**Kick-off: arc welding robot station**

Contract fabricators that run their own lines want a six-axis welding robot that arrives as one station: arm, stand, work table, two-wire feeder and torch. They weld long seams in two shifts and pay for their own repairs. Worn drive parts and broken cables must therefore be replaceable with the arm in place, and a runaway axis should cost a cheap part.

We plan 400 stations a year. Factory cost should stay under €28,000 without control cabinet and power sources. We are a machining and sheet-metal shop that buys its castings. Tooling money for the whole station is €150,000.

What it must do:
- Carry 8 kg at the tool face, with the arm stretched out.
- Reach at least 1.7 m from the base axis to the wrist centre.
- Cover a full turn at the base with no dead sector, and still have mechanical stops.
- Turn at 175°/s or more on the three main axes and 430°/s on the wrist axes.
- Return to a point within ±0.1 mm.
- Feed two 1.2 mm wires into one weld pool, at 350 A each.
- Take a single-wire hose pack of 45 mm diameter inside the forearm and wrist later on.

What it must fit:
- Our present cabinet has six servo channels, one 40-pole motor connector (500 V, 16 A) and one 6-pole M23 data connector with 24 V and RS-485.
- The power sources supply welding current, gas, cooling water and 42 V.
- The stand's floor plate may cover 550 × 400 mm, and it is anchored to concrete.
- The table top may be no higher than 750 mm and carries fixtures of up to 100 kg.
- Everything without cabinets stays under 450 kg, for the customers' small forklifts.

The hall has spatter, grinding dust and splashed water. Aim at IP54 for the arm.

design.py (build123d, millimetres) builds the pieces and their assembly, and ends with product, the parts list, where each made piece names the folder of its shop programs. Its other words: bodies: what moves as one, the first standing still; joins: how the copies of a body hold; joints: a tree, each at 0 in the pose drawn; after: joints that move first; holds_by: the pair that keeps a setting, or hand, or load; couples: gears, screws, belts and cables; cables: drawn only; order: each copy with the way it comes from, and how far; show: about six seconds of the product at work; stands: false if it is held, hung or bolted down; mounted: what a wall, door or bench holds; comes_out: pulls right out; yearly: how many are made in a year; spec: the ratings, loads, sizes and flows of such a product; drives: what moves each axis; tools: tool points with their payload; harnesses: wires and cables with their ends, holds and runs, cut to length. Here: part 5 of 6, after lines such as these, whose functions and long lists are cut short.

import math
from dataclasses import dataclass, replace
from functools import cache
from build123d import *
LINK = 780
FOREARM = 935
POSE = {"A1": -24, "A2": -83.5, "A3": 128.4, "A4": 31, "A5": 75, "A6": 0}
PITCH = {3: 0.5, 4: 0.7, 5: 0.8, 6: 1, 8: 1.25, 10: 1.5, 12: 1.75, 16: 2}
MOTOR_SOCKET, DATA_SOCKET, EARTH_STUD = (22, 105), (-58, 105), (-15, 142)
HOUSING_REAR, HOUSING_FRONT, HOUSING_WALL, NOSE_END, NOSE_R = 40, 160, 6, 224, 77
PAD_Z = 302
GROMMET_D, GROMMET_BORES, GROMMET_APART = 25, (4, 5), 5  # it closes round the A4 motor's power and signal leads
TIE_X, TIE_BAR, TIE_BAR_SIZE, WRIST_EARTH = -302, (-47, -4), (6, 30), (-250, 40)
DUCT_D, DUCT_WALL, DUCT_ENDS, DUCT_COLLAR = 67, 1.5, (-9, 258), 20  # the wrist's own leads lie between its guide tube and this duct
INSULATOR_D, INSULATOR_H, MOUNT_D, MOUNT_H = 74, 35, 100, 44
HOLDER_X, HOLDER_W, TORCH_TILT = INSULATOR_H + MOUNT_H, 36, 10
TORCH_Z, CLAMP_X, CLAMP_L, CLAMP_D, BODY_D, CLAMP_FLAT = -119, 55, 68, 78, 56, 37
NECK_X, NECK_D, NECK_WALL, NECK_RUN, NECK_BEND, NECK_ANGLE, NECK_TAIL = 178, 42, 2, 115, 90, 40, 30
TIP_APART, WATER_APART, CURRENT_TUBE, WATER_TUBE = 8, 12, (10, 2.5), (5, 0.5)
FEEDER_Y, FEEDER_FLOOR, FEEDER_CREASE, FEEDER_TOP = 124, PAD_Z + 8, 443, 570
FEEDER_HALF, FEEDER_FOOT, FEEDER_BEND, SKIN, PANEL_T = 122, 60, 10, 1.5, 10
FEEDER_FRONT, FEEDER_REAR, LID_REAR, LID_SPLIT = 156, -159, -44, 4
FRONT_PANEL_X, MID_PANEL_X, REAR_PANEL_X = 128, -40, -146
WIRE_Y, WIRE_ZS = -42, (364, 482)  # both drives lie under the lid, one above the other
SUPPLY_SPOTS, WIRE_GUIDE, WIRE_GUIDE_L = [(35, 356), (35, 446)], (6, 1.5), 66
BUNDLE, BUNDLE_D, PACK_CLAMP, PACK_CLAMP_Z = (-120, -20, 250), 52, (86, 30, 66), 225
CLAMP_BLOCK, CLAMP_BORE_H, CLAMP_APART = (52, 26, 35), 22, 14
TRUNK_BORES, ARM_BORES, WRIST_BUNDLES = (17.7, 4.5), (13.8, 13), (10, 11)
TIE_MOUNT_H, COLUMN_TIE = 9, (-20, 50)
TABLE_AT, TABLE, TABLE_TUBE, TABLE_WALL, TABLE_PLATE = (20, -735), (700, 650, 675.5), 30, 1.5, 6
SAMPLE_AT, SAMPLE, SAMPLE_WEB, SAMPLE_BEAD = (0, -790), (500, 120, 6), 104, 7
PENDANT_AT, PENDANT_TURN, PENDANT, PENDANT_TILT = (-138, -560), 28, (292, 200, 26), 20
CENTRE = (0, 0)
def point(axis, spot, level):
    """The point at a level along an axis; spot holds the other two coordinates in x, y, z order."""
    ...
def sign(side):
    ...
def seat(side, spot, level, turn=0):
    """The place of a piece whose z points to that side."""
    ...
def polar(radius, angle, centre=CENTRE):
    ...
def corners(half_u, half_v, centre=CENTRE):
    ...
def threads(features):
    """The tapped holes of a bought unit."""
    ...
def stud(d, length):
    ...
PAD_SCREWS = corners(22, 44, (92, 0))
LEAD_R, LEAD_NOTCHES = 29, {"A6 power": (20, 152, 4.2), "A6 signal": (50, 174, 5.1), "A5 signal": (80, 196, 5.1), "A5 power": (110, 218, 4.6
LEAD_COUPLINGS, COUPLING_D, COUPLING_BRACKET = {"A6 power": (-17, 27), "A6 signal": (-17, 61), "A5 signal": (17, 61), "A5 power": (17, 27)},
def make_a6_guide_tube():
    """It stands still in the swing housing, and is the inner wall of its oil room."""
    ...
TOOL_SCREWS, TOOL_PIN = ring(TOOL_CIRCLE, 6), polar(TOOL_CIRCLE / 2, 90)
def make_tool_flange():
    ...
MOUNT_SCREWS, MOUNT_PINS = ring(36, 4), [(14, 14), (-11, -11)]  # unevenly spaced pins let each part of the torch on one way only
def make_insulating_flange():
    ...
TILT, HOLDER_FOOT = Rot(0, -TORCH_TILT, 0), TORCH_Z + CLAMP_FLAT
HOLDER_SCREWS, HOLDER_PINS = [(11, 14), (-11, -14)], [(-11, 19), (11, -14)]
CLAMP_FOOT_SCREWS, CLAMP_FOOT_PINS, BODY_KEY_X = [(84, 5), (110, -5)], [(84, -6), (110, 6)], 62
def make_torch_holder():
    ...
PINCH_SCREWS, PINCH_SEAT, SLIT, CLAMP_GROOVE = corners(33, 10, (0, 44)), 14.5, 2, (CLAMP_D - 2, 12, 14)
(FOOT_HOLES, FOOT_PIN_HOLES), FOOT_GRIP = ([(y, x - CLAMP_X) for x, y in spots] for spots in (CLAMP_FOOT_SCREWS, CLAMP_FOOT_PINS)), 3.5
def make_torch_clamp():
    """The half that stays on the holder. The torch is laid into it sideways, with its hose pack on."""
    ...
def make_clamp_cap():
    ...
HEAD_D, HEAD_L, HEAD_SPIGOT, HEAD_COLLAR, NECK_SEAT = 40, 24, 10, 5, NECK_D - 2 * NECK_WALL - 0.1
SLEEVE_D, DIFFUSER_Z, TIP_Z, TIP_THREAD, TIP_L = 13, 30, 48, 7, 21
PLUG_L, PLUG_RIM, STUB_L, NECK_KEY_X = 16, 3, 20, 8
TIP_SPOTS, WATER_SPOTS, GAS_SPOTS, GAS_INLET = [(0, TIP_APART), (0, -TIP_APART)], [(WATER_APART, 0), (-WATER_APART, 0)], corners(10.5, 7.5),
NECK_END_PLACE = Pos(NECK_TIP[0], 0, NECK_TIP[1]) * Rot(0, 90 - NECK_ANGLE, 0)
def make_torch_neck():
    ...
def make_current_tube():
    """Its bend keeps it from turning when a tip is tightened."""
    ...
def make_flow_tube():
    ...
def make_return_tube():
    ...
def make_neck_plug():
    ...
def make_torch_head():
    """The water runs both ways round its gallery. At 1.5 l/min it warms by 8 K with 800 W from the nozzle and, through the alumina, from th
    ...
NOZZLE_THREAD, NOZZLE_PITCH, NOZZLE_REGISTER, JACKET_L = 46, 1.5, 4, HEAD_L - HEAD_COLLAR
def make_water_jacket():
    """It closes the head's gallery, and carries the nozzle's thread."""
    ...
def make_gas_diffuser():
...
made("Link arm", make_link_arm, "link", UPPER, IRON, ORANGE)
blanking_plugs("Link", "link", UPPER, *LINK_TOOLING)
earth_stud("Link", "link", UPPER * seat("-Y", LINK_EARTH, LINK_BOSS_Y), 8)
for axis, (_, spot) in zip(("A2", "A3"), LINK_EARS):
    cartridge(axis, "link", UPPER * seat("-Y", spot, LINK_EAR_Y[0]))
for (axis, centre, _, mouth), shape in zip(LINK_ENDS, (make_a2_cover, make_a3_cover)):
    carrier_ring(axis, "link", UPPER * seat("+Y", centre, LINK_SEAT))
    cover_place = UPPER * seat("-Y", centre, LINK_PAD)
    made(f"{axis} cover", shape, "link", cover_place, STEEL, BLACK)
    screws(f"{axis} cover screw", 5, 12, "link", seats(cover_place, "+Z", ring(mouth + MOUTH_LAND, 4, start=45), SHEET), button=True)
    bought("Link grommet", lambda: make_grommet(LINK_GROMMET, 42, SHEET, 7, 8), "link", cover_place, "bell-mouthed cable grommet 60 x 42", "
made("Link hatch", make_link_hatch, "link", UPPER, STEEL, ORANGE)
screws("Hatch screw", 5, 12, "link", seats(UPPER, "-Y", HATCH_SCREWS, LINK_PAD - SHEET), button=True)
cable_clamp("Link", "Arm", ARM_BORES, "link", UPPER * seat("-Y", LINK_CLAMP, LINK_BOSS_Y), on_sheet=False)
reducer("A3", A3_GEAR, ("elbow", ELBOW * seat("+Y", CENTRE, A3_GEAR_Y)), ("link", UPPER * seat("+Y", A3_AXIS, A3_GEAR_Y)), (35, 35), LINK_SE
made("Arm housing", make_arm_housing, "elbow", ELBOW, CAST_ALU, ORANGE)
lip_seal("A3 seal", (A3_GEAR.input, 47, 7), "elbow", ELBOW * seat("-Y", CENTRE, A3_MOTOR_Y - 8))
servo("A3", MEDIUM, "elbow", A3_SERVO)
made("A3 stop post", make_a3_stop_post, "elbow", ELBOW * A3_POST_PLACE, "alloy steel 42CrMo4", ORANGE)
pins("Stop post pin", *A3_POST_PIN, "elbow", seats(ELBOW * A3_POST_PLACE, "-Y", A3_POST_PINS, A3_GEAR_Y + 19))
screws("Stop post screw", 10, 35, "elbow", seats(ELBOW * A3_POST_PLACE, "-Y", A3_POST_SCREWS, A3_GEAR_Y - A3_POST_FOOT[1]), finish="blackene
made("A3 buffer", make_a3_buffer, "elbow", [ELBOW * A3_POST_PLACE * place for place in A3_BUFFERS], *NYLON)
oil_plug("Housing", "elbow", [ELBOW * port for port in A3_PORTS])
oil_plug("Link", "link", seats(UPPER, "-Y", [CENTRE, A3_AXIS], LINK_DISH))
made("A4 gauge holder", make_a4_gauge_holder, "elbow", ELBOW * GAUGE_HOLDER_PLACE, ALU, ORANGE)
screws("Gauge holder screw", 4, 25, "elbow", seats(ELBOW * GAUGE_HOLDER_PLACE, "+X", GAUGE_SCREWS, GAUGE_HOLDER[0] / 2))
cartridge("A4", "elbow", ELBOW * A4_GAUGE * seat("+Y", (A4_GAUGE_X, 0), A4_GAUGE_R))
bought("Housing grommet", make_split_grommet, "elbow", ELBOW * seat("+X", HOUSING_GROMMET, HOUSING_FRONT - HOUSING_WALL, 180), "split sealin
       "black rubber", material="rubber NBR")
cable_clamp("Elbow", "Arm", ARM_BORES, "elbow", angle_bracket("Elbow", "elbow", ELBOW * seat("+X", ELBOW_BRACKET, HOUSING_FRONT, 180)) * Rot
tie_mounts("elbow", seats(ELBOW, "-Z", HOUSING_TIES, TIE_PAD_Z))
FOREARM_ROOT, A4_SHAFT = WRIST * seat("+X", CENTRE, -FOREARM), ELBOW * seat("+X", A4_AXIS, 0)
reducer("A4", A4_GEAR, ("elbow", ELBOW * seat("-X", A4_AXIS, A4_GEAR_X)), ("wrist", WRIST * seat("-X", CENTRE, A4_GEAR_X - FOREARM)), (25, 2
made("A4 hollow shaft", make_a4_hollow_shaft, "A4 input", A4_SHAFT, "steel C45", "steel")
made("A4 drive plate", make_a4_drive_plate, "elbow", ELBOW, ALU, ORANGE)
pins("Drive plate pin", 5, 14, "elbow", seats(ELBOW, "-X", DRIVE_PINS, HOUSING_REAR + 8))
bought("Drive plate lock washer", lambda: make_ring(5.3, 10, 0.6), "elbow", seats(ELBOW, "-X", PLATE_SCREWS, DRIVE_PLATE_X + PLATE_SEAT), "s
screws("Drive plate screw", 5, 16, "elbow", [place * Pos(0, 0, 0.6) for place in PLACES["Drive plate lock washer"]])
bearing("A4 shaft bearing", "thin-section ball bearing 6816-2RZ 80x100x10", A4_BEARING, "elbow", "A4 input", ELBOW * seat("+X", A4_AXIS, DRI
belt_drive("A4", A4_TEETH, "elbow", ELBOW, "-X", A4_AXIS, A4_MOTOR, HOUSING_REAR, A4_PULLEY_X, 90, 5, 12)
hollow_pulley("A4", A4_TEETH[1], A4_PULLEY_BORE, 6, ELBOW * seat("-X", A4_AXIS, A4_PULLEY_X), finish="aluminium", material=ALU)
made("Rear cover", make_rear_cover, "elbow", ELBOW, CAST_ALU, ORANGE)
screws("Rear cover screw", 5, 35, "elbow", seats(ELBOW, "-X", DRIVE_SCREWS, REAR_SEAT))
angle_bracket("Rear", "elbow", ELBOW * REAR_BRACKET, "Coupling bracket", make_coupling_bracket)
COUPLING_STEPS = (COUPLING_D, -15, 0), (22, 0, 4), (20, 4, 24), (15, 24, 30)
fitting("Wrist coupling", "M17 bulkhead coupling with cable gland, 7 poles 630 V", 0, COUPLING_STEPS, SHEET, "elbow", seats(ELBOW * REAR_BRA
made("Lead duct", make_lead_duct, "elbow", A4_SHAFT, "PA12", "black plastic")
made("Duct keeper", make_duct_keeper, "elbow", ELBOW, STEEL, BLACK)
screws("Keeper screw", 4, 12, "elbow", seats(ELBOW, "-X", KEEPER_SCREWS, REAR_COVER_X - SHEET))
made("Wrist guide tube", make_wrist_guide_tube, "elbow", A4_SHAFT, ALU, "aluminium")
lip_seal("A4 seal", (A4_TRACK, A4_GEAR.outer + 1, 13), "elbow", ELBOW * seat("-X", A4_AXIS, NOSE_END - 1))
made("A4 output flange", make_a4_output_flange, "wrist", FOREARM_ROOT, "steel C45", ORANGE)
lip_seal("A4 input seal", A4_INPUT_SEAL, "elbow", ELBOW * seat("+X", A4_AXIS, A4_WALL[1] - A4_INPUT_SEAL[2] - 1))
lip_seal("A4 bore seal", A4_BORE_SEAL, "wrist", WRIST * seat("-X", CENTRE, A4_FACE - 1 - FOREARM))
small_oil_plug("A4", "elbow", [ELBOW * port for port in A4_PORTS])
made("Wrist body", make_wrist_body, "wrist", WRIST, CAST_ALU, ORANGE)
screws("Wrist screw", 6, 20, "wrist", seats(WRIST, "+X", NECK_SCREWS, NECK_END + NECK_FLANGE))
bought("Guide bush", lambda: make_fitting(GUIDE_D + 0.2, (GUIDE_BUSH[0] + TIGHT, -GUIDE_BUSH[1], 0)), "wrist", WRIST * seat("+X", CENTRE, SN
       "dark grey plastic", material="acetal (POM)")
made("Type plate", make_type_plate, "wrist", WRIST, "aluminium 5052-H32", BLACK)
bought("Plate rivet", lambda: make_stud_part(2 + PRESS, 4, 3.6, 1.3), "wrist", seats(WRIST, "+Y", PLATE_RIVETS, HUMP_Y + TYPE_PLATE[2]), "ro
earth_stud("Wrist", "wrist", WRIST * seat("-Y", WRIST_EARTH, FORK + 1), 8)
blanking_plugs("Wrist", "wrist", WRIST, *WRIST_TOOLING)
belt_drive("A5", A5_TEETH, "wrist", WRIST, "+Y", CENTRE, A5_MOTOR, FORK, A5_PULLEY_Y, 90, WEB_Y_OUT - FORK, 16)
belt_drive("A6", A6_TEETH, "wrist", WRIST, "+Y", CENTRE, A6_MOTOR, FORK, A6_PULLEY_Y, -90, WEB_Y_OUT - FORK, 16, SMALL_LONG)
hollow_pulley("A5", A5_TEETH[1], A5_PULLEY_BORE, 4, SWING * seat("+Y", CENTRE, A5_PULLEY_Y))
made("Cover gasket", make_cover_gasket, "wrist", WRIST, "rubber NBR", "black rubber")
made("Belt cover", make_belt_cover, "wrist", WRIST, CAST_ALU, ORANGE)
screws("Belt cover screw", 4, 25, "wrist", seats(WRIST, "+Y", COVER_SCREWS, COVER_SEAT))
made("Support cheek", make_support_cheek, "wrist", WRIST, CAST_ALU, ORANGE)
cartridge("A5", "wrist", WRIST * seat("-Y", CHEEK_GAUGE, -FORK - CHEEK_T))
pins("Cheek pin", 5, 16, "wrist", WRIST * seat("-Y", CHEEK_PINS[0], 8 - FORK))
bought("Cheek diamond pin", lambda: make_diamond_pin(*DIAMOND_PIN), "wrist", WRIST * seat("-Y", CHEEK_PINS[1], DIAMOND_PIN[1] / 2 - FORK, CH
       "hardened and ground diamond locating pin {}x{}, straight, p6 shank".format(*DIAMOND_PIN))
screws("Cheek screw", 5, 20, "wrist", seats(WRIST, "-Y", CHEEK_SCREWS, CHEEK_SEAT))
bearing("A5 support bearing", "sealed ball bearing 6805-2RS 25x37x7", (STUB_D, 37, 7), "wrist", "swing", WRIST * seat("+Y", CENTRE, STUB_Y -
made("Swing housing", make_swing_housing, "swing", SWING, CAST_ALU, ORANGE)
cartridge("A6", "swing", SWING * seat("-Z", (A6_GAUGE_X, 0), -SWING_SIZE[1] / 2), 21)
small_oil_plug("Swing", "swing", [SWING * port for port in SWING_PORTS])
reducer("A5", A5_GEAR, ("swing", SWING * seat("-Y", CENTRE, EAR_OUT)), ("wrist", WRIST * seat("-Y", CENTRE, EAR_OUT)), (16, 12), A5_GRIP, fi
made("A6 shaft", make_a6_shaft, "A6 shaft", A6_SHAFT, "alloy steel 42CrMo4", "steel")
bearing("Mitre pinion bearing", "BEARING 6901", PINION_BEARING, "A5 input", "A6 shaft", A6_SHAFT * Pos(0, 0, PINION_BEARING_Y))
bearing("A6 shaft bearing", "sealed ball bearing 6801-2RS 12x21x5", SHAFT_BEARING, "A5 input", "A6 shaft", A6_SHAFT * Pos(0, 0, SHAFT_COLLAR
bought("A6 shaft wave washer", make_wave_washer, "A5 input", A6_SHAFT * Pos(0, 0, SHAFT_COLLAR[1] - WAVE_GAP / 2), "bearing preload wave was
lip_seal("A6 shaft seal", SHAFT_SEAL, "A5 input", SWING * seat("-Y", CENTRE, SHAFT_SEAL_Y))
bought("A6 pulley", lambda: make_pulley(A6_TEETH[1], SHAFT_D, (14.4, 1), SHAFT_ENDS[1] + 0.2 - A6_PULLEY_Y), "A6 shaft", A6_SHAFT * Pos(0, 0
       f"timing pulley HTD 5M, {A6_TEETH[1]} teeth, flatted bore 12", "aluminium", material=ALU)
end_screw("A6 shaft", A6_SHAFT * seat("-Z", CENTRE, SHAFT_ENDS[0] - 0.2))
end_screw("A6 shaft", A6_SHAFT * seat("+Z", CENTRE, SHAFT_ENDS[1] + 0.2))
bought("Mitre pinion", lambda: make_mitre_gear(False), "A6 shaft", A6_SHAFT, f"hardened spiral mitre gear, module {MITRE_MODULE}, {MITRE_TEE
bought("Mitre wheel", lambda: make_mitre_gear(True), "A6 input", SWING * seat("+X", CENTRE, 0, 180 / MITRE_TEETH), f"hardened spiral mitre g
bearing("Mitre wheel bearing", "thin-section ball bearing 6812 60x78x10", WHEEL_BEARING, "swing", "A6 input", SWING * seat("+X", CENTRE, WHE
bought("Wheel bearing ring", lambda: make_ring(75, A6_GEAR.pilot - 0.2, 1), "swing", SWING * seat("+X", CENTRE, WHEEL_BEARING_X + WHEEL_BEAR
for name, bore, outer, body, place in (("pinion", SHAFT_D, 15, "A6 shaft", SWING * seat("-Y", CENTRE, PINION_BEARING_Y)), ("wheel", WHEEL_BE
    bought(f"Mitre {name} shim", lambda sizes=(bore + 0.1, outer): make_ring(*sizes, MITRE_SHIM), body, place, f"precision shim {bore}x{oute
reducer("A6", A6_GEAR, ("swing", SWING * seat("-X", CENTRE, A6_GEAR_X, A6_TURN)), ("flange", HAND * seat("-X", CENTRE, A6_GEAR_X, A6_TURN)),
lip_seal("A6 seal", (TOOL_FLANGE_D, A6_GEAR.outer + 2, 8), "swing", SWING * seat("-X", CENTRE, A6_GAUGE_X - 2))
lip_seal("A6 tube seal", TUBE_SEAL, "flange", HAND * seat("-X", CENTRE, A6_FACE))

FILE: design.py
made("Tool flange", make_tool_flange, "flange", HAND * seat("+X", CENTRE, 0), "steel C45", "blackened steel")
made("A6 guide tube", make_a6_guide_tube, "swing", SWING * seat("+X", CENTRE, 0), STAINLESS, "stainless steel")

# The torch
TORCH = TOOL * TILT
TORCH_CLAMP, TORCH_NECK = TORCH * seat("+X", (0, TORCH_Z), CLAMP_X), TORCH * Pos(NECK_X, 0, TORCH_Z)
TORCH_BODY, TORCH_HEAD = TORCH * Pos(0, 0, TORCH_Z) * Rot(0, 90, 0), TORCH_NECK * NECK_END_PLACE
NOZZLE, TIPS = TORCH_HEAD * Pos(0, 0, HEAD_COLLAR), seats(TORCH_HEAD, "+Z", TIP_SPOTS, 0)
pins("Tool pin", 5, 14, "flange", TOOL * seat("+X", TOOL_PIN, -7))
made("Insulating flange", make_insulating_flange, "flange", TOOL * seat("+X", CENTRE, 0), "phenolic laminate", "black plastic")
screws("Tool screw", 4, 20, "flange", seats(TOOL, "+X", TOOL_SCREWS, INSULATOR_H - 21))
bought("Collision mount", make_collision_mount, "flange", TOOL * seat("+X", CENTRE, INSULATOR_H), "magnetic torch collision mount with 24 V switch", "dark grey paint", grams=850, threads=threads(MOUNT_THREADS))
screws("Mount screw", 6, 25, "flange", seats(TOOL, "+X", MOUNT_SCREWS, INSULATOR_H + 10))
pins("Mount pin", 5, 14, "flange", seats(TOOL, "+X", MOUNT_PINS, INSULATOR_H - 7))
pins("Holder pin", 5, 14, "flange", seats(TOOL, "+X", HOLDER_PINS, HOLDER_X - 7))
made("Torch holder", make_torch_holder, "flange", TOOL, ALU, "aluminium")
screws("Holder screw", 6, 25, "flange", seats(TOOL, "+X", HOLDER_SCREWS, HOLDER_X + 12))
made("Torch clamp", make_torch_clamp, "flange", TORCH_CLAMP, ALU, "aluminium")
screws("Clamp foot screw", 5, 16, "flange", seats(TORCH, "-Z", CLAMP_FOOT_SCREWS, HOLDER_FOOT - FOOT_GRIP))
pins("Clamp foot pin", 5, 16, "flange", seats(TORCH, "-Z", CLAMP_FOOT_PINS, HOLDER_FOOT + 8))
pins("Body key pin", 5, 12, "flange", TORCH * seat("+Z", (BODY_KEY_X, 0), HOLDER_FOOT - 12))
made("Clamp cap", make_clamp_cap, "flange", TORCH_CLAMP, ALU, "aluminium")
screws("Pinch screw", 4, 25, "flange", seats(TORCH_CLAMP, "+Y", PINCH_SCREWS, PINCH_SEAT), finish="blackened steel")
bought("Torch body", make_torch_body, "flange", TORCH_BODY, "water-cooled tandem hose pack end with neck sockets and collet", "black plastic", grams=900)
made("Torch neck", make_torch_neck, "flange", TORCH_NECK, STAINLESS, BLACK)
made("Neck plug", make_neck_plug, "flange", TORCH_BODY * Pos(0, 0, NECK_X), "phenolic laminate", "black plastic")
pins("Neck key pin", 4, 8, "flange", TORCH_NECK * seat("-Y", (NECK_KEY_X, 0), 5 - NECK_D / 2))
made("Flow tube", make_flow_tube, "flange", TORCH_NECK * Pos(0, 0, -WATER_APART), "copper", "copper")
made("Return tube", make_return_tube, "flange", TORCH_NECK * Pos(0, 0, WATER_APART), "copper", "copper")
made("Current tube", make_current_tube, "flange", [TORCH_NECK * Pos(*spot) for spot in TIP_SPOTS], "copper", "copper",
     threads=[{"male": False, "d": 6, "pitch": 1, "from": (NECK_END_PLACE * Pos(0, 0, TIP_Z)).position, "to": (NECK_END_PLACE * Pos(0, 0, TIP_Z - TIP_THREAD - 2)).position}])
made("Torch head", make_torch_head, "flange", TORCH_HEAD, "brass C360", "brass")
made("Water jacket", make_water_jacket, "flange", NOZZLE, "brass C360", "brass", threads=[thread(True, NOZZLE_THREAD, NOZZLE_PITCH, NOZZLE_REGISTER, JACKET_L)])
bought("Tip insulator", lambda: make_fitting(CURRENT_TUBE[0] + 0.1, (SLEEVE_D - 0.1, -HEAD_SPIGOT - 4, HEAD_L), (15, HEAD_L, DIFFUSER_Z), (SLEEVE_D - 0.1, DIFFUSER_Z, TIP_Z - 0.5)), "flange", TIPS,
       "alumina shoulder bush 10 x 13 x 15", "white plastic", material="ceramic", grams=14)
made("Gas diffuser", make_gas_diffuser, "flange", TORCH_HEAD * Pos(0, 0, DIFFUSER_Z), STAINLESS, "stainless steel")
made("Contact tip", make_contact_tip, "flange", [place * Pos(0, 0, TIP_Z) for place in TIPS], "copper", "copper", threads=[thread(True, 6, 1, TIP_RELIEF[1], -TIP_THREAD)])
made("Gas nozzle", make_gas_nozzle, "flange", NOZZLE, "copper", "#3a2c20 paint", threads=[thread(False, NOZZLE_THREAD, NOZZLE_PITCH, NOZZLE_REGISTER, JACKET_L + 3)])

# The feeder
FRONT_FACE, THUMB_L = FRONT_PANEL_X + PANEL_T, 12
made("Feeder plate", make_feeder_plate, "elbow", FEEDER, ALU, BLACK)
screws("Pad screw", 8, 20, "elbow", seats(ELBOW, "+Z", PAD_SCREWS, FEEDER_FLOOR), button=True)
made("Feeder wall", make_feeder_wall, "elbow", FEEDER, *ACETAL)
made("Feeder front", make_feeder_front, "elbow", FEEDER, *ACETAL)
made("Feeder bulkhead", make_feeder_bulkhead, "elbow", FEEDER, *ACETAL)
made("Feeder rear", make_feeder_rear, "elbow", FEEDER, *ACETAL)
made("Feeder rib", make_feeder_rib, "elbow", [FEEDER * Pos(x, 0, 0) for x in RIB_XS], *ACETAL)
screws("Feeder floor screw", 5, 25, "elbow", seats(FEEDER, "-Z", sum(FLOOR_SCREWS.values(), []), PAD_Z))
PACK_FOOT, PACK_SEAT = FEEDER * PACK_BRACKET, FEEDER * PACK_BRACKET * seat("-Z", (0, PAD_Z - PACK_CLAMP_Z), 0)
made("Pack bracket", make_pack_bracket, "elbow", PACK_FOOT, STEEL, BLACK)
screws("Pack bracket screw", 6, 20, "elbow", seats(PACK_FOOT, "-Y", PACK_FOOT_SCREWS, PAD_Z - FEEDER_FLOOR), button=True)
stop_nut("Pack bracket nut", "elbow", seats(PACK_FOOT, "+Y", PACK_FOOT_SCREWS, PACK_T))
bought("Pack clamp", make_pack_clamp, "elbow", PACK_SEAT, f"two-piece pipe clamp DIN 3015-1, bore {BUNDLE_D}", "black plastic", material="PP")
screws("Pack clamp screw", 6, 80, "elbow", seats(PACK_SEAT, "+Z", PACK_CLAMP_SCREWS, PACK_CLAMP[2]))
stop_nut("Pack clamp nut", "elbow", seats(PACK_SEAT, "-Z", PACK_CLAMP_SCREWS, -PACK_T))
screws("Feeder frame screw", 5, 25, "elbow", seats(FEEDER, "+X", WALL_SCREWS, FRONT_FACE) + seats(FEEDER, "-X", WALL_SCREWS, REAR_PANEL_X) + seats(FEEDER, "+Y", MID_SCREWS, PANEL_T / 2), finish="blackened steel")
for number, drive_place in enumerate(WIRE_DRIVES, 1):
    wire_drive = "four-roll wire drive with gear motor 42 V 100 W and encoder"
    bought(f"Wire drive {number}", make_wire_drive, "elbow", FEEDER * drive_place, wire_drive, "grey paint", grams=1700)
    bought(f"Feed roll {number}", make_feed_roll, f"feed roll {number}", FEEDER * drive_place * Pos(ROLL[0], -ROLL[1]), wire_drive, grams=200)
    screws("Wire drive screw", 4, 35, "elbow", seats(FEEDER * drive_place, "+Z", WIRE_DRIVE_SCREWS, WIRE_DRIVE_T))
TORCH_SOCKETS, CONTROL_PLUGS, COOLANT_PORTS = (seats(FEEDER, "+X", spots, FRONT_FACE) for spots in (WIRES, CONTROL_SOCKETS, COUPLINGS))
INLETS, SUPPLY_GLANDS = seats(FEEDER, "-X", WIRES, MID_PANEL_X), seats(FEEDER, "-X", SUPPLY_SPOTS, REAR_PANEL_X)
ROLL_GAP = 34  # the guides end so far each side of the drive's middle
BAR_X = FRONT_FACE + CONNECTOR_STEPS[0][2] - BAR[1] / 2
CURRENT_BARS = [FEEDER * seat("-Y", (BAR_X, z), WIRE_Y, 90) for z in WIRE_ZS]
TERMINALS, GAS_VALVES = [place * seat("-Z", CENTRE, -BAR_DROP) for place in CURRENT_BARS], [place * seat("+X", *GAS_PORT.spots, GAS_PORT.level, 90) for place in TORCH_SOCKETS]
fitting("Torch connector", "central torch connector 500 A with hose pack plug", GUIDE_SEAT, CONNECTOR_STEPS, PANEL_T, "elbow", TORCH_SOCKETS, "black plastic", 320,
        make_torch_connector, [thread(True, STEM_D, 1.5, -30, -39), *threads([GAS_PORT])])
made("Current bar", make_current_bar, "elbow", CURRENT_BARS, "brass C360", "brass")
lock_nuts("Current bar nut", STEM_D, "elbow", seats(FEEDER, "-X", WIRES, BAR_X - BAR[1] / 2))
bought("Terminal washer", lambda: make_ring(8.4, 16, 1.6), "elbow", TERMINALS, "ISO7089 M8", "brass")
screws("Terminal screw", 8, 20, "elbow", [place * Pos(0, 0, 1.6) for place in TERMINALS])
bought("Gas valve", make_gas_valve, "elbow", GAS_VALVES, "2/2 solenoid gas valve 24 V with M5 outlet and 6 mm push-in inlet", "black plastic", grams=45, threads=stud(5, 3.5))
fitting("Control plug", "round control connector, 12 poles, with plug", 0, ((24, -16, 0), (36, 0, 14), (32, 14, 20), (35, 20, 44), (30, 44, 66), (20, 66, 80)), PANEL_T, "elbow", CONTROL_PLUGS, "black plastic", 90)
fitting("Coolant coupling", "quick coupling NW5 with nipple", 5, ((14, -16, 0), (22, 0, 6), (19, 6, 22), (12, 22, 36)), PANEL_T, "elbow", COOLANT_PORTS, "brass", 60)
fitting("Feeder inlet", "bulkhead quick connector for a wire conduit", GUIDE_SEAT, ((14, -16, 0), (22, 0, 6), (17, 6, 26)), PANEL_T, "elbow", INLETS, "brass", 50)
fitting("Supply gland", "multi-cable gland M40", 30.5, ((40, -16, 0), (50, 0, 6), (42, 6, 10), (48, 10, 22)), PANEL_T, "elbow", SUPPLY_GLANDS, "black plastic", 60)
made("Short wire guide", make_short_wire_guide, "elbow", seats(FEEDER, "+X", WIRES, DRIVE_X + ROLL_GAP) + seats(FEEDER, "-X", WIRES, DRIVE_X - ROLL_GAP), STAINLESS, "stainless steel")
made("Feeder cover", make_feeder_cover, "elbow", FEEDER, "aluminium 5052-H32", RED)
made("Feeder lid", make_feeder_lid, "lid", FEEDER, "aluminium 5052-H32", RED)
made("Lid grip", make_lid_grip, "lid", FEEDER * Plane((FEEDER_FRONT - 1, LID_SPLIT - 2 - GRIP_W, FEEDER_TOP), x_dir=(0, 1, 0), z_dir=(0, 0, -1)).location, "aluminium 5052-H32", RED)
screws("Feeder skin screw", 4, 12, "elbow", [FEEDER * place * Pos(0, 0, SKIN) for place in COVER_FIXINGS], button=True)
for number, fixing in enumerate(LID_FIXINGS, 1):
    bought("Thumb screw", lambda: make_fitting(0, (4, -THUMB_L, 0), (8, 0, 6), (16, 6, 9.5)), f"thumb screw {number}", FEEDER * fixing * Pos(0, 0, SKIN), f"knurled screw DIN 464 M4x{THUMB_L}", "blackened steel", threads=stud(4, THUMB_L))
for sheet, way, body in (("Cover", 1, "elbow"), ("Lid", -1, "lid")):
    bought(f"{sheet} hinge leaf", lambda way=way: make_hinge_leaf(way), body, seats(FEEDER, "+Z", HINGES, FEEDER_TOP + SKIN), "T-hinge 44 x 72", "black plastic", material="PA6-GF30")
    screws(f"{sheet} hinge screw", 4, 8, body, [FEEDER * place * Pos(0, 0, SKIN + LEAF_T) for place in hinge_fixings(way)], button=True, finish="blackened steel")
    bought(f"{sheet} clinch nut", make_clinch_nut, body, [FEEDER * place * Rot(180, 0, 0) for place in hinge_fixings(way)], "self-clinching nut S-M4-2", "zinc steel",
           threads=[{"male": False, "d": 4, "pitch": PITCH[4], "from": [0, 0, -1.4], "to": [0, 0, 2]}])

# The table and what lies on it
TABLE_PLACE, SAMPLE_PLACE = FLOOR * Pos(*TABLE_AT), FLOOR * Pos(*SAMPLE_AT, TABLE[2] + TABLE_PLATE)
LEG_X, LEG_Y, RAIL_ZS = (TABLE[0] - TABLE_TUBE) / 2, (TABLE[1] - TABLE_TUBE) / 2, (TABLE_TUBE / 2, TABLE[2] - TABLE_TUBE / 2)
made("Table leg", make_table_leg, "frame", seats(TABLE_PLACE, "+Z", corners(LEG_X, LEG_Y), 0), STAINLESS, "stainless steel")
made("Table long rail", make_table_long_rail, "frame", seats(TABLE_PLACE, "+X", [(y, z) for z in RAIL_ZS for y in (LEG_Y, -LEG_Y)], -TABLE_BARS["long rail"] / 2), STAINLESS, "stainless steel")
made("Table short rail", make_table_short_rail, "frame", seats(TABLE_PLACE, "+Y", [(x, z) for z in RAIL_ZS for x in (LEG_X, -LEG_X)], -TABLE_BARS["short rail"] / 2), STAINLESS, "stainless steel")
made("Table top", make_table_top, "frame", TABLE_PLACE * Pos(0, 0, TABLE[2]), STAINLESS, "stainless steel")
bought("Weld sample", make_sample, "frame", SAMPLE_PLACE, "tee-joint test coupon 500 x 120 x 110", material=STEEL, prop=True)
bought("Teach pendant", make_teach_pendant, "frame", FLOOR * seat("+Z", PENDANT_AT, TABLE[2] + TABLE_PLATE, PENDANT_TURN), "teach pendant of the controller", "black plastic", grams=1100)

def placed(name):
    shape = SHAPES[name]()
    return [place * shape for place in PLACES[name]]


# ---------------------------------------------------------------- wiring and dress

def at(frame, x=0, y=0, z=0):
    return [round(value, 3) for value in (frame * Pos(x, y, z)).position]


def toward(frame, side):
    """A frame's side, or a direction in it."""
    way = point(side, CENTRE, sign(side)) if isinstance(side, str) else Vector(side).normalized()
    return [round(value, 7) for value in (frame * Pos(way)).position - frame.position]


FRAMES = {"frame": FLOOR, "column": COLUMN, "link": UPPER, "elbow": ELBOW, "wrist": WRIST, "flange": TORCH}


def hose(d, *stops):
    """Each stop is a body and a point in its frame; the first and the last, and one in a clamp, also have a direction."""
    spots = [Vector(at(FRAMES[stop[0]], *stop[1])) for stop in stops]
    ways = [toward(FRAMES[stop[0]], stop[2]) if len(stop) > 2 else ((spots[k + 1] - spots[k]).normalized() + (spots[k] - spots[k - 1]).normalized()).normalized() for k, stop in enumerate(stops)]
    return {"d": d, "finish": "black rubber", "through": [[stop[0], spot, way] for stop, spot, way in zip(stops, spots, ways)]}


def on(body, *spots):
    return [(body, spot) for spot in spots]


def port(spot, reach, way=1):
    """The mouth of a fitting in the feeder's front."""
    return "elbow", (FRONT_FACE + reach, FEEDER_Y + spot[0], spot[1]), (way, 0, 0)


def inlet(z):
    return "elbow", (MID_PANEL_X - 26, FEEDER_Y + WIRE_Y, z), (-1, 0, 0)


SLEEVE, SLEEVE_WAY = (480, 220, 280), (0.35, 0.7, -0.62)
BUNDLE_WAY = (0, 0, -1)
# The welding dress is drawn without its cores and hoses, it must be unwound before A4 or A6 use their whole range
DRESS = [
    # Two torch hose packs with the wire liners, and the sleeve that joins them.
    hose(34, port(WIRES[1], 96), *on("elbow", (345, 50, 490), (425, 95, 430)), ("elbow", SLEEVE, SLEEVE_WAY)),
    hose(34, port(WIRES[0], 96), *on("elbow", (330, 62, 378), (420, 45, 385), (470, 105, 330)), ("elbow", SLEEVE, SLEEVE_WAY)),
    hose(46, ("elbow", SLEEVE, SLEEVE_WAY), *on("elbow", (535, 330, 180)), *on("wrist", (-325, 240, -250), (-190, 95, -140)), *on("flange", (-25, 25, -142)), ("flange", (CLAMP_X - 14, 0, TORCH_Z), (1, 0, 0))),
    # Coolant hoses and the sheathed lines of the wire buffers hang in loops.
    hose(9, port(CONTROL_SOCKETS[0], 80), *on("elbow", (400, 150, 420), (520, 120, 235), (535, 170, 140), (500, 225, 80), (415, 245, 60), (350, 195, 140), (370, 170, 260)), ("elbow", SLEEVE, (1, 0.6, -0.2))),
    hose(9, port(CONTROL_SOCKETS[1], 80), *on("elbow", (320, 190, 400), (345, 165, 185), (390, 215, 95), (475, 240, 90), (525, 210, 135), (520, 160, 220)), ("elbow", SLEEVE, (-0.4, 0.8, 0.2))),
    hose(9, port(COUPLINGS[2], 36), *on("elbow", (260, 150, 325), (350, 140, 320)), ("elbow", SLEEVE, (0.7, 0.7, -0.3))),
    hose(9, port(COUPLINGS[3], 36), *on("elbow", (270, 140, 410), (380, 105, 335)), ("elbow", SLEEVE, (0.5, 0.8, -0.3))),
    hose(9, port(COUPLINGS[0], 36), *on("elbow", (275, 165, 440), (385, 120, 375)), ("elbow", SLEEVE, (0.5, 0.7, -0.5))),
    hose(9, port(COUPLINGS[1], 36), *on("elbow", (270, 170, 385), (380, 160, 350)), ("elbow", SLEEVE, (0.7, 0.5, -0.5))),
    hose(BUNDLE_D, ("elbow", BUNDLE, BUNDLE_WAY), ("elbow", (*BUNDLE[:2], PACK_CLAMP_Z - 20), BUNDLE_WAY), *on("elbow", (-108, 25, 75), (-100, 70, -55)), *on("frame", (30, -30, 1510), (60, 160, 1165), (145, 360, 665), (220, 465, 370), (325, 565, 180), (485, 700, 65)), ("frame", (700, 830, 27), (1, 0.5, 0))),
    hose(9, inlet(WIRE_ZS[1]), *on("elbow", (-185, 95, 470), (-275, 100, 390), (-200, 100, 235)), *on("frame", (-5, -90, 1750), (10, 25, 1500), (42, 210, 1165), (130, 410, 665), (325, 615, 170)), ("frame", (700, 862, 5), (1, 0.5, 0))),
    hose(9, inlet(WIRE_ZS[0]), *on("elbow", (-160, 72, 315), (-180, 50, 195)), *on("frame", (-35, -40, 1740), (-40, 65, 1445), (-15, 225, 1125), (70, 400, 700), (290, 620, 160)), ("frame", (680, 880, 5), (1, 0.5, 0))),
    # The pendant's cable hangs over the table's edge and loops away to the controller.
    hose(8, ("frame", (-255, -535, 692), (-0.5, 1, 0)), *on("frame", (-322, -405, 690), (-400, -378, 580), (-497, -385, 343), (-573, -400, 113), (-650, -445, 8), (-763, -393, 4), (-855, -186, 4), (-718, 85, 4),
         (-523, 170, 4), (-350, 70, 4), (-426, -62, 4), (-595, 37, 4), (-534, 194, 12)), ("frame", (-420, 360, 4), (1, 1, 0))),
]

# Motor wires in mm2, and their current
PHASES = {"A1": (1.5, 5.5), "A2": (1.5, 5.5), "A3": (0.75, 3), "A4": (0.5, 1.2), "A5": (0.5, 1.2), "A6": (0.5, 1.2)}
DATA_NETS = ["+24V", "GND", "RS485_A", "RS485_B", "SCREEN"]
CORE_COLOURS = ["white", "brown", "green", "yellow", "grey", "pink"]
MOTOR_LANE, SIGNAL_LANE = 1, -1
WRIST_AXES, WRIST_EARTH_WIRE = ("A5", "A6"), "0.75 mm2 green-yellow PTFE flex 600 V"
WIRED = "Wrist earth lock washer-1"  # both harnesses go in with the wrist on, and panel, hatch, drive plate, cheek, lid and clamps still open


def resolver_nets(axis):
    return ["EXC_P", "EXC_N", f"SIN{axis}_P", f"SIN{axis}_N", f"COS{axis}_P", f"COS{axis}_N", "SCREEN"]


def led(frame, *spots):
    return [at(frame, *spot) for spot in spots]


def servo_end(axis, power):
    motor, place = SERVOS[axis]
    plug = f"M17 {6 if power else 7}" if not motor.shoulder else "Mini-Fit 2x3" if power else "Micro-Fit 2x4"
    return {"on": f"{axis} motor {'brake' if power else 'resolver'}-1", "by": plug, "at": at(place, *(motor.power if power else motor.signal)),
            "out": toward(place, "+Y" if motor.shoulder else "-Z"), "row": toward(place, "+X"), "keyed": "coded inserts and a marker sleeve"}


def earth_ring(where, frame):
    stud = f"{where} earth stud"
    return {"on": f"{stud}-1", "by": "ring M6", "at": at(*PLACES[stud]), "out": toward(frame, "+Z"), "row": toward(frame, "-Y"), "after": f"{stud}-1"}


def clamp_fasteners(where):
    return [f"{where} clamp {part}-1" for part in ("screw", "nut") if f"{where} clamp {part}" in PLACES]


def clamp_holds(lane):
    return {where: {"by": copy, "at": at(place, lane * CLAMP_APART, 0, CLAMP_BORE_H), "along": toward(place, "+Y"), "after": clamp_fasteners(where)[-1]} for where, (copy, place) in CLAMPS.items()}


def grommet_hold(lane):
    (place,), copy = PLACES["Housing grommet"], "Housing grommet-1"
    return {"by": copy, "at": at(place, lane * GROMMET_APART, 0, HOUSING_WALL / 2), "along": toward(place, "+Z"), "after": copy}


def wrist_tie(across, bundle):
    return {"tie": "Wrist body-1", "at": at(WRIST, TIE_X, TIE_BAR[0] + (TIE_BAR_SIZE[0] + bundle) / 2, TIE_BAR[1] + across), "along": toward(WRIST, "+X")}


def mount_tie(number, bundle):
    place = PLACES["Tie mount"][number - 1]
    return {"tie": f"Tie mount-{number}", "at": at(place, z=TIE_MOUNT_H + bundle / 2), "along": toward(place, "+X")}


def coupling_end(lead, plug=False):
    """The arm's harness is crimped into the coupling, and the wrist's lead plugs into its mouth."""
    k = list(LEAD_COUPLINGS).index(lead)
    place, copy, end = PLACES["Wrist coupling"][k], f"Wrist coupling-{k + 1}", {"by": "M17 7", "keyed": "coded inserts and a marker sleeve"}
    if plug:
        return end | {"on": copy, "at": at(place, z=COUPLING_STEPS[0][1]), "out": toward(place, "-Z"), "after": "Keeper screw-2"}
    return end | {"on": "Coupling bracket-1", "drawn": copy, "at": at(place, z=COUPLING_STEPS[-1][2]), "out": toward(place, "+Z"), "after": copy, "fitted_in_place": True}


def duct_hold(angle, x):
    return {"by": "Lead duct-1", "at": at(A4_SHAFT, *polar(LEAD_R, angle), x), "along": toward(ELBOW, "+X")}


def round_tube(start, end, bow=0):
    """Points round the guide tube between two places (radius, angle, x); the bow is the angle by which the middle swings aside."""
    (r0, a0, x0), (r1, a1, x1) = start, end
    return [at(A4_SHAFT, *polar(r0 + (r1 - r0) * math.sqrt(s), a0 + (a1 - a0) * math.sin(math.pi * s / 2) ** 2 + bow * math.sin(math.pi * s) ** 2), x0 + (x1 - x0) * s) for s in (k / 8 for k in range(1, 8))]


def coiled(radius, low, high):
    """A turn round the axis in the base, which winds up and unwinds with A1."""
    return led(BASE, *[(*polar(radius * share, 180 + 45 * k), low + (high - low) * k / 8) for k, share in enumerate((1, 1, 1, 1, 1, 0.95, 0.8, 0.5), 1)])


def covered(cover, *via):
    return {"via": list(via), "cover": cover}


def braided(*via):
    return covered("braid", *via)


def sleeved(*via):
    return covered("sleeve", *via)


def motor_wires(number, axis, start="X30"):
    size, amps = PHASES[axis]
    cores = [(f"{axis} {phase}", f"{size} mm2 {colour} PTFE flex 600 V", amps) for phase, colour in zip("UVW", ("brown", "black", "grey"))]
    cores += [("PE", f"{size} mm2 green-yellow PTFE flex 600 V", 0), (f"{axis} brake 24V", "0.25 mm2 red PTFE flex 600 V", 0.6), (f"{axis} brake 0V", "0.25 mm2 blue PTFE flex 600 V", 0.6)]
    return [[net, f"{start}.{6 * number + pin}", f"{axis}.{pin}", wire, load] for pin, (net, wire, load) in enumerate(cores, 1)]


def screened(start, end, nets):
    """The last net is the screen, whose drain wire has a pin of its own at both ends."""
    colours = [*CORE_COLOURS[:len(nets) - 1], "bare"]
    return {"kind": f"{len(nets) - 1}x0.14 screened twisted-pair robot cable", "from": start, "to": end,
            "cores": [[net, str(pin), str(pin), colour, 0.3 if end == "X31" else 0.02] for pin, (net, colour) in enumerate(zip(nets, colours), 1)]}


MOTOR_HARNESS = {
    "name": "Motor harness", "after": WIRED,
    "ends": {"X30": {"on": "Connector panel-1", "drawn": "Motor socket-1", "by": "heavy-duty 40", "at": at(X30, z=-14), "out": toward(X30, "-Z"), "amps": 16},
             "earth": {"on": "Base earth stud-1", "by": "ring M6", "at": at(BASE, PANEL_IN + LOCK_WASHER, *EARTH_STUD), "out": toward(BASE, "+Y"), "row": toward(BASE, "+X")},
             "link earth": earth_ring("Link", UPPER),
             **{axis: coupling_end(f"{axis} power") if axis in WRIST_AXES else servo_end(axis, True) for axis in PHASES}},
    "holds": clamp_holds(MOTOR_LANE) | {"Lobe": mount_tie(2, WRIST_BUNDLES[0]), "Grommet": grommet_hold(MOTOR_LANE)},
    "runs": [
        ["X30", 100, "Base"], ["X30", 90, *led(BASE, (-215, 25, 130)), "earth"],
        covered("conduit 13", "Base", 1150, *coiled(120, 60, 150), *led(BASE, (4, 4, 220), (8, -3, 370)), "Column"),
        covered("conduit 7", "Column", 195, *led(COLUMN, (10, 25, 455), (-20, 55, 425), (-58, 57, 418)), "A1"),
        covered("conduit 7", "Column", 275, *led(COLUMN, (26, 18, 462), (75, 52, 440), (130, 36, 422), (172, 34, 428)), "A2"),
        covered("conduit 10", "Column", 215, *led(COLUMN, (13, -38, 476), (8, -76, 432)), "Shoulder"),
        covered("conduit 10", "Shoulder", 760, *led(COLUMN, (22, -215, 408), (118, -272, 478)), *led(UPPER, (9, -208, -4), (9, -172, 4), (20, -150, 70), (45, -152, 250)), "Link"),
        ["Link", 150, *led(UPPER, (44, -158, 460), (32, -138, 472)), "link earth"],
        covered("conduit 10", "Link", 930, *led(UPPER, (38, -156, 580), (24, -162, LINK - 70), (14, -178, LINK - 14), (10, -208, LINK - 6)), *led(ELBOW, (85, -270, 38), (180, -200, 80)), "Elbow"),
        sleeved("Elbow", 215, *led(ELBOW, (175, 28, 55), (120, 42, 0), (88, 42, -16)), "A3"),
        sleeved("Elbow", 78, *led(ELBOW, (182, 18, 96)), "Grommet", 112, *led(ELBOW, (115, 22, 120)), "A4"),
        covered("conduit 7", "Elbow", 155, *led(ELBOW, (170, 40, 70)), "Lobe"),
        sleeved("Lobe", 145, *led(ELBOW, (5, 72, 70)), "A5"), sleeved("Lobe", 145, *led(ELBOW, (5, 50, 68)), "A6"),
    ],
    "wires": [wire for number, axis in enumerate(PHASES) for wire in motor_wires(number, axis)]
    + [["PE", "X30.37", "earth.1", "2.5 mm2 green-yellow 600 V"], ["PE", "X30.38", "link earth.1", "1.5 mm2 green-yellow PTFE flex 600 V"],
       ["PE", "X30.39", "A5.7", WRIST_EARTH_WIRE]],
}
SIGNAL_HARNESS = {
    "name": "Signal harness", "after": WIRED,
    "ends": {"X31": {"on": "Connector panel-1", "drawn": "Data socket-1", "by": "M23 6", "at": at(X31, z=-12), "out": toward(X31, "-Z")},
             **{f"J{k}": {"board": "Converter board-1", "ref": f"J{k}", "keyed": "marker sleeves and stepped lengths"} for k in range(1, 8)},
             **{axis: coupling_end(f"{axis} signal") if axis in WRIST_AXES else servo_end(axis, False) for axis in PHASES}},
    "holds": clamp_holds(SIGNAL_LANE) | {"Deck": mount_tie(1, 5), "Lobe": mount_tie(3, WRIST_BUNDLES[1]), "Grommet": grommet_hold(SIGNAL_LANE),
                                         "Gland": {"by": "Box gland-1", "at": at(BOX_GLAND, z=4), "along": toward(BOX_GLAND, "+Z")},
                                         "Fork": {"at": at(BOX_GLAND, z=25), "along": toward(BOX_GLAND, "+Z")}},
    "runs": [
        *[[f"J{k}", length, "Gland"] for k, length in enumerate((80, 92, 106, 120, 135, 148, 70), 1)], ["Gland", 21, "Fork"],
        ["X31", 110, "Base"], ["Base", 1050, *coiled(100, 45, 135), *led(BASE, (-6, -6, 220), (-10, -5, 370)), "Column"],
        ["Fork", 260, *led(COLUMN, (92, 92, 436), (50, 62, 462), (-14, 22, 468)), "Column"],
        ["Fork", 185, *led(COLUMN, (92, 92, 412), (55, 62, 400)), "Deck", 165, *led(COLUMN, (-90, 52, 405)), "A1"],
        ["Fork", 165, *led(COLUMN, (92, 105, 415), (115, 66, 420), (143, 80, 437)), "A2"],
        braided("Fork", 380, *led(COLUMN, (98, 88, 425), (50, 52, 420), (-18, 22, 445), (-24, -50, 445)), "Shoulder"),
        braided("Shoulder", 795, *led(COLUMN, (-8, -240, 415), (85, -302, 490)), *led(UPPER, (-8, -208, -3), (-8, -172, 4), (0, -148, 70), (18, -155, 250)), "Link"),
        braided("Link", 1015, *led(UPPER, (8, -149, 580), (-6, -134, LINK - 70), (-6, -142, LINK - 22), (-4, -172, LINK + 8), (0, -212, LINK + 14)), *led(ELBOW, (80, -305, 30), (208, -220, 78)), "Elbow"),
        ["Elbow", 235, *led(ELBOW, (198, 35, 55), (140, 52, 25), (92, 55, 17)), "A3"],
        ["Elbow", 104, *led(ELBOW, (200, 28, 100)), "Grommet", 265, *led(ELBOW, (105, 40, 112), (92, 20, 135), (125, 15, 150)), "A4"],
        braided("Elbow", 195, *led(ELBOW, (190, 58, 70)), "Lobe"),
        ["Lobe", 180, *led(ELBOW, (-20, 86, 66)), "A5"], ["Lobe", 185, *led(ELBOW, (20, 78, 58), (-30, 56, 64)), "A6"],
    ],
    "cables": [screened(f"J{k}", f"A{k}", resolver_nets(k)) for k in range(1, 7)] + [screened("J7", "X31", DATA_NETS)],
}


def wrist_lead(lead, across, loose, *tail):
    """One of the four leads that flex with A4, in a loose bow along the whole neck. Each is a spare part with a plug at both ends."""
    (axis, kind), (rear, front, _), grips = lead.split(), LEAD_NOTCHES[lead], (DUCT_ENDS[0] + DUCT_COLLAR / 2, DUCT_ENDS[1] - DUCT_COLLAR / 2)
    (length, *bend), bar = LEAD_BENDS[lead], math.degrees(math.atan2(*TIE_BAR[::-1])) % 360 + POSE["A4"]
    in_duct = round(math.hypot(grips[1] - grips[0], 1.25 * LEAD_R * math.radians(front - rear)))
    way = ["plug", length, *led(ELBOW, *bend), "rear collar", in_duct, *round_tube((LEAD_R, rear, grips[0] + 12), (LEAD_R, front, grips[1] - 16)),
           "front collar", loose, *round_tube((LEAD_R, front, DUCT_ENDS[1]), (43, bar, FOREARM + TIE_X - 15), 70), "tie", tail[0], *led(WRIST, *tail[1:]), axis]
    harness = {"name": f"{lead} lead", "after": "Lead duct-1", "ends": {"plug": coupling_end(lead, plug=True), axis: servo_end(axis, kind == "power")},
               "holds": {"rear collar": duct_hold(rear, grips[0]), "front collar": duct_hold(front, grips[1]), "tie": wrist_tie(across, 5.4)}}
    if kind == "signal":
        return harness | {"runs": [way], "cables": [screened("plug", axis, resolver_nets(axis[1]))]}
    harness |= {"runs": [sleeved(*way)], "wires": motor_wires(0, axis, "plug")}
    if axis == "A5":
        harness["ends"]["wrist earth"] = earth_ring("Wrist", WRIST) | {"after": "Lead duct-1"}
        harness["runs"].append(["tie", 210, *led(WRIST, (-282, -33, -10), (-270, -27, 18), (-268, -10, 42), (-258, 35, 62), (-251, 58, 76)), "wrist earth"])
        harness["wires"].append(["PE", "plug.7", "wrist earth.1", WRIST_EARTH_WIRE])
    return harness


LEAD_BENDS = {"A6 power": (52, (-22, 38, 225)), "A6 signal": (90, (-50, 38, 232)), "A5 signal": (150, (-60, 70, 240), (-60, 42, 260), (-42, 14, 254)), "A5 power": (175, (-22, 70, 250), (-22, 30, 275), (-26, -4, 264))}
WRIST_LEADS = [
    wrist_lead("A5 power", -12, 418, 125, (-272, -38, -2), (-250, -22, 48)), wrist_lead("A5 signal", -4, 412, 114, (-274, -44, 4), (-252, -42, 46)),
    wrist_lead("A6 signal", 4, 412, 128, (-270, -36, 1), (-243, -34, 28)), wrist_lead("A6 power", 12, 416, 112, (-278, -36, 14), (-256, -22, 38)),
]

WELD_AMPS = 350


def paired(kind, d, start, nets):
    return {"kind": kind, "d": d, "from": start, "to": "pack", "cores": [[net, str(pin), f"{start}{pin}", colour, amps] for pin, ((net, amps), colour) in enumerate(zip(nets, CORE_COLOURS), 1)]}


CRASH_NETS = [("Crash 24V", 0.02), ("Crash input", 0.02)]
CONTROL_NETS = {k: [(f"Buffer {k} {net}", 0.05) for net in ("24V", "0V", "signal", "signal 0V")] + CRASH_NETS * (k == 1) for k in (1, 2)}


def feeder_harness(number, couplings, ways, length, *bend):
    """One wire's drive lead, welding current, gas, coolant and control lines, from the interconnecting hose pack through the feeder's closed side."""
    gland, drive, valve, terminal = SUPPLY_GLANDS[number - 1], FEEDER * WIRE_DRIVES[number - 1], GAS_VALVES[number - 1], f"Terminal screw-{number}"
    nets = [("42V", 2.4), ("0V", 2.4), ("Encoder 5V", 0.05), ("Encoder 0V", 0.05), ("A", 0.01), ("B", 0.01)]
    back, out = toward(FEEDER, "-X"), toward(FEEDER, "+Y")
    inner = {"drive": {"on": f"Wire drive {number}-1", "by": "Micro-Fit 2x3", "at": at(drive, FEED_MOTOR[0] - FEED_MOTOR_D / 2, FEED_MOTOR[1], -45), "out": back, "row": out},
             "current": {"on": terminal, "by": "ring M8", "at": at(PLACES["Terminal screw"][number - 1]), "out": toward(FEEDER, (-1, 0, -0.4)), "row": out, "after": terminal, "amps": WELD_AMPS, "mm2": 70},
             "gas": {"on": f"Gas valve-{number}", "by": "fitting", "at": at(valve, *VALVE_INLET, VALVE[2]), "out": out},
             "valve": {"on": f"Gas valve-{number}", "by": "JST XH 2", "at": at(valve, 0, 4, VALVE[2]), "out": out, "row": back, "keyed": "marker sleeves"},
             **{f"coolant{k}": {"on": f"Coolant coupling-{k}", "by": "fitting", "at": at(COOLANT_PORTS[k - 1], z=-16), "out": back} for k in couplings},
             "control": {"on": "Feeder front-1", "drawn": f"Control plug-{number}", "by": "M23 12", "at": at(CONTROL_PLUGS[number - 1], z=-16), "out": back, "fitted_in_place": True, "keyed": "coded inserts"}}
    return {
        "name": f"Feeder harness {number}", "after": "Pad screw-4",
        "ends": inner | {"pack": {"by": "open", "body": "elbow", "at": at(ELBOW * Pos(*BUNDLE), 30 * number - 45), "out": toward(ELBOW, "+Z")}},
        "holds": {"gland": {"by": f"Supply gland-{number}", "at": at(gland, z=3), "along": toward(gland, "+Z")}},
        "runs": [*[[end, way[0], *led(FEEDER, *way[1:]), "gland"] for end, way in zip(inner, ways)], sleeved("gland", length, *led(ELBOW, *bend), "pack")],
        "cables": [paired("6x0.5 robot cable", 6.8, "drive", [(f"Feed {number} {net}", amps) for net, amps in nets]),
                   paired("2x0.25 grey cable", 3.8, "valve", [(f"Gas {number} 24V", 0.2), (f"Gas {number} 0V", 0.2)]),
                   paired("6x0.25 grey cable", 5, "control", CONTROL_NETS[number]),
                   {"kind": "welding cable H01N2-D 70", "d": 16.5, "from": "current", "to": "pack", "amps": WELD_AMPS},
                   {"kind": "PU hose 6x4", "d": 6, "from": "gas", "to": "pack"},
                   *[{"kind": "PU hose 8x5", "d": 8, "from": f"coolant{k}", "to": "pack"} for k in couplings]],
    }


# The collision switch plugs into the torch body; its two cores go on in the torch's hose pack, through control plug 1 and feeder harness 1.
COLLISION_LEAD = {
    "name": "Collision switch lead",
    "ends": {"switch": {"on": "Collision mount-1", "by": "lead", "at": at(TOOL, HOLDER_X + 1, 0, 44), "out": toward(TOOL, "+Z")},
             "pack": {"on": "Torch body-1", "by": "M8 3", "at": at(TORCH_BODY * SWITCH_SOCKET), "out": toward(TORCH_BODY * SWITCH_SOCKET, "+Z")}},
    "runs": [["switch", 240, *led(TOOL, (78, 25, 62), (62, 66, 20), (22, 72, 0), (45, 66, -40)), "pack"]],
    "cables": [{"kind": "2x0.25 grey cable", "d": 3.8, "from": "switch", "to": "pack", "cores": [[net, pin, pin, colour, amps] for (net, amps), pin, colour in zip(CRASH_NETS, "13", ("brown", "blue"))]}],
}
FEEDER_HARNESSES = [
    feeder_harness(1, (2, 3), [(145,), (270, (38, 22, 338)), (325, (88, 40, 395), (40, 40, 420)), (335, (96, 30, 364), (84, 54, 395), (30, 54, 420)), (300, (38, 72, 420)), (285, (75, 42, 336), (20, 36, 328)),
                               (380, (40, 84, 530), (-40, 70, 430))], 340, (-232, 110, 356), (-172, 15, 335)),
    feeder_harness(2, (1, 4), [(155,), (270, (38, 22, 456)), (330, (88, 26, 515), (40, 22, 537)), (295, (96, 30, 480), (75, 54, 468), (20, 54, 460)), (295, (38, 90, 466)), (285,),
                               (310, (20, 92, 515))], 425, (-235, 105, 440), (-160, 5, 390)),
]
HARNESSES = [MOTOR_HARNESS, SIGNAL_HARNESS, *WRIST_LEADS, *FEEDER_HARNESSES, COLLISION_LEAD]

if __name__ == "__main__":
    assembly = Compound(children=[
        *placed("Riser foot"),  # Riser foot
        *placed("Riser wall"),  # Riser wall
        *placed("Riser web"),  # Riser web
        *placed("Riser gusset"),  # Riser gusset
        *placed("Riser top"),  # Riser top
        *placed("Base pin"),  # Base pin
        *placed("Riser lid"),  # Riser lid
        *placed("Riser lid screw"),  # Riser lid screw
        *placed("Base"),  # Base
        *placed("Base washer"),  # Base washer
        *placed("Base bolt"),  # Base bolt
        *placed("Panel gasket"),  # Panel gasket
        *placed("Connector panel"),  # Connector panel
        *placed("Panel lock washer"),  # Panel lock washer
        *placed("Panel screw"),  # Panel screw
        *placed("Base oil plug"),  # Base oil plug
        *placed("Eye bolt"),  # Eye bolt
        *placed("A1 carrier O-ring"),  # A1 carrier O-ring
        *placed("Motor socket"),  # Motor socket
        *placed("Socket screw"),  # Socket screw
        *placed("Data socket"),  # Data socket
        *placed("Data socket nut"),  # Data socket nut
        *placed("Base earth lock washer"),  # Base earth lock washer
        *placed("Base earth stud"),  # Base earth stud
        *placed("Earth nut"),  # Earth nut
        *placed("Cable bracket"),  # Cable bracket
        *placed("Base bracket washer"),  # Base bracket washer
        *placed("Base bracket screw"),  # Base bracket screw
        *placed("Trunk cable clamp"),  # Trunk cable clamp
        *placed("Base clamp screw"),  # Base clamp screw
        *placed("Base clamp nut"),  # Base clamp nut
        *placed("Cable tube"),  # Cable tube
        *placed("Tube O-ring"),  # Tube O-ring
        *placed("Tube screw"),  # Tube screw
        *placed("Tube bush"),  # Tube bush
        *placed("A1 notch post"),  # A1 notch post
        *placed("A1 stop rail"),  # A1 stop rail
        *placed("Rail sleeve"),  # Rail sleeve
        *placed("Rail washer"),  # Rail washer
        *placed("Rail screw"),  # Rail screw
        *placed("A1 buffer"),  # A1 buffer
        *placed("A1 stop dog"),  # A1 stop dog
        *placed("Dog washer"),  # Dog washer
        *placed("Dog screw"),  # Dog screw
        *placed("A1 reducer case"),  # A1 reducer case
        *placed("A1 reducer output"),  # A1 reducer output
        *placed("A1 reducer input"),  # A1 reducer input
        *placed("A1 case screw"),  # A1 case screw
        *placed("A1 output screw"),  # A1 output screw
        *placed("A1 O-ring"),  # A1 O-ring
        *placed("A1 wheel"),  # A1 wheel
        *placed("Wheel screw"),  # Wheel screw
        *placed("Rotating column"),  # Rotating column
        *placed("A1 seal"),  # A1 seal
        *placed("A1 motor stator"),  # A1 motor stator
        *placed("A1 motor brake"),  # A1 motor brake
        *placed("A1 motor resolver"),  # A1 motor resolver
        *placed("A1 motor rotor"),  # A1 motor rotor
        *placed("A1 motor screw"),  # A1 motor screw
        *placed("A1 pinion"),  # A1 pinion
        *placed("Pinion washer"),  # Pinion washer
        *placed("Pinion screw"),  # Pinion screw
        *placed("Column oil plug"),  # Column oil plug
        *placed("A1 mastering cartridge"),  # A1 mastering cartridge
        *placed("Angle bracket"),  # Angle bracket
        *placed("Column bracket washer"),  # Column bracket washer
        *placed("Column bracket screw"),  # Column bracket screw
        *placed("Column clamp screw"),  # Column clamp screw
        *placed("Column clamp nut"),  # Column clamp nut
        *placed("Arm cable clamp"),  # Arm cable clamp
        *placed("Shoulder clamp screw"),  # Shoulder clamp screw
        *placed("Tie mount"),  # Tie mount
        *placed("Box bracket washer"),  # Box bracket washer
        *placed("Box bracket screw"),  # Box bracket screw
        *placed("Box washer"),  # Box washer
        *placed("Box screw"),  # Box screw
        *placed("Box nut"),  # Box nut
        *placed("Converter box"),  # Converter box
        *placed("Converter board"),  # Converter board
        *placed("Board screw"),  # Board screw
        *placed("Box gland"),  # Box gland
        *placed("Box gland nut"),  # Box gland nut
        *placed("Converter gasket"),  # Converter gasket
        *placed("Converter lid"),  # Converter lid
        *placed("Converter lid screw"),  # Converter lid screw
        *placed("A2 reducer case"),  # A2 reducer case
        *placed("A2 reducer output"),  # A2 reducer output
        *placed("A2 reducer input"),  # A2 reducer input
        *placed("A2 case screw"),  # A2 case screw
        *placed("A2 output screw"),  # A2 output screw
        *placed("A2 O-ring"),  # A2 O-ring
        *placed("A2 seal"),  # A2 seal
        *placed("A2 motor stator"),  # A2 motor stator
        *placed("A2 motor brake"),  # A2 motor brake
        *placed("A2 motor resolver"),  # A2 motor resolver
        *placed("A2 motor rotor"),  # A2 motor rotor
        *placed("A2 motor screw"),  # A2 motor screw
        *placed("A2 buffer"),  # A2 buffer
        *placed("Link arm"),  # Link arm
        *placed("Link blanking plug"),  # Link blanking plug
        *placed("Link earth lock washer"),  # Link earth lock washer
        *placed("Link earth stud"),  # Link earth stud
        *placed("A2 mastering cartridge"),  # A2 mastering cartridge
        *placed("A3 mastering cartridge"),  # A3 mastering cartridge
        *placed("A2 carrier O-ring"),  # A2 carrier O-ring
        *placed("A2 cover"),  # A2 cover
        *placed("A2 cover screw"),  # A2 cover screw
        *placed("Link grommet"),  # Link grommet
        *placed("A3 carrier O-ring"),  # A3 carrier O-ring
        *placed("A3 cover"),  # A3 cover
        *placed("A3 cover screw"),  # A3 cover screw
        *placed("Link hatch"),  # Link hatch
        *placed("Hatch screw"),  # Hatch screw
        *placed("Link clamp screw"),  # Link clamp screw
        *placed("A3 reducer case"),  # A3 reducer case
        *placed("A3 reducer output"),  # A3 reducer output
        *placed("A3 reducer input"),  # A3 reducer input
        *placed("A3 case screw"),  # A3 case screw
        *placed("A3 output screw"),  # A3 output screw
        *placed("A3 O-ring"),  # A3 O-ring
        *placed("Arm housing"),  # Arm housing
        *placed("A3 seal"),  # A3 seal
        *placed("A3 motor stator"),  # A3 motor stator
        *placed("A3 motor brake"),  # A3 motor brake
        *placed("A3 motor resolver"),  # A3 motor resolver
        *placed("A3 motor rotor"),  # A3 motor rotor
        *placed("A3 motor screw"),  # A3 motor screw
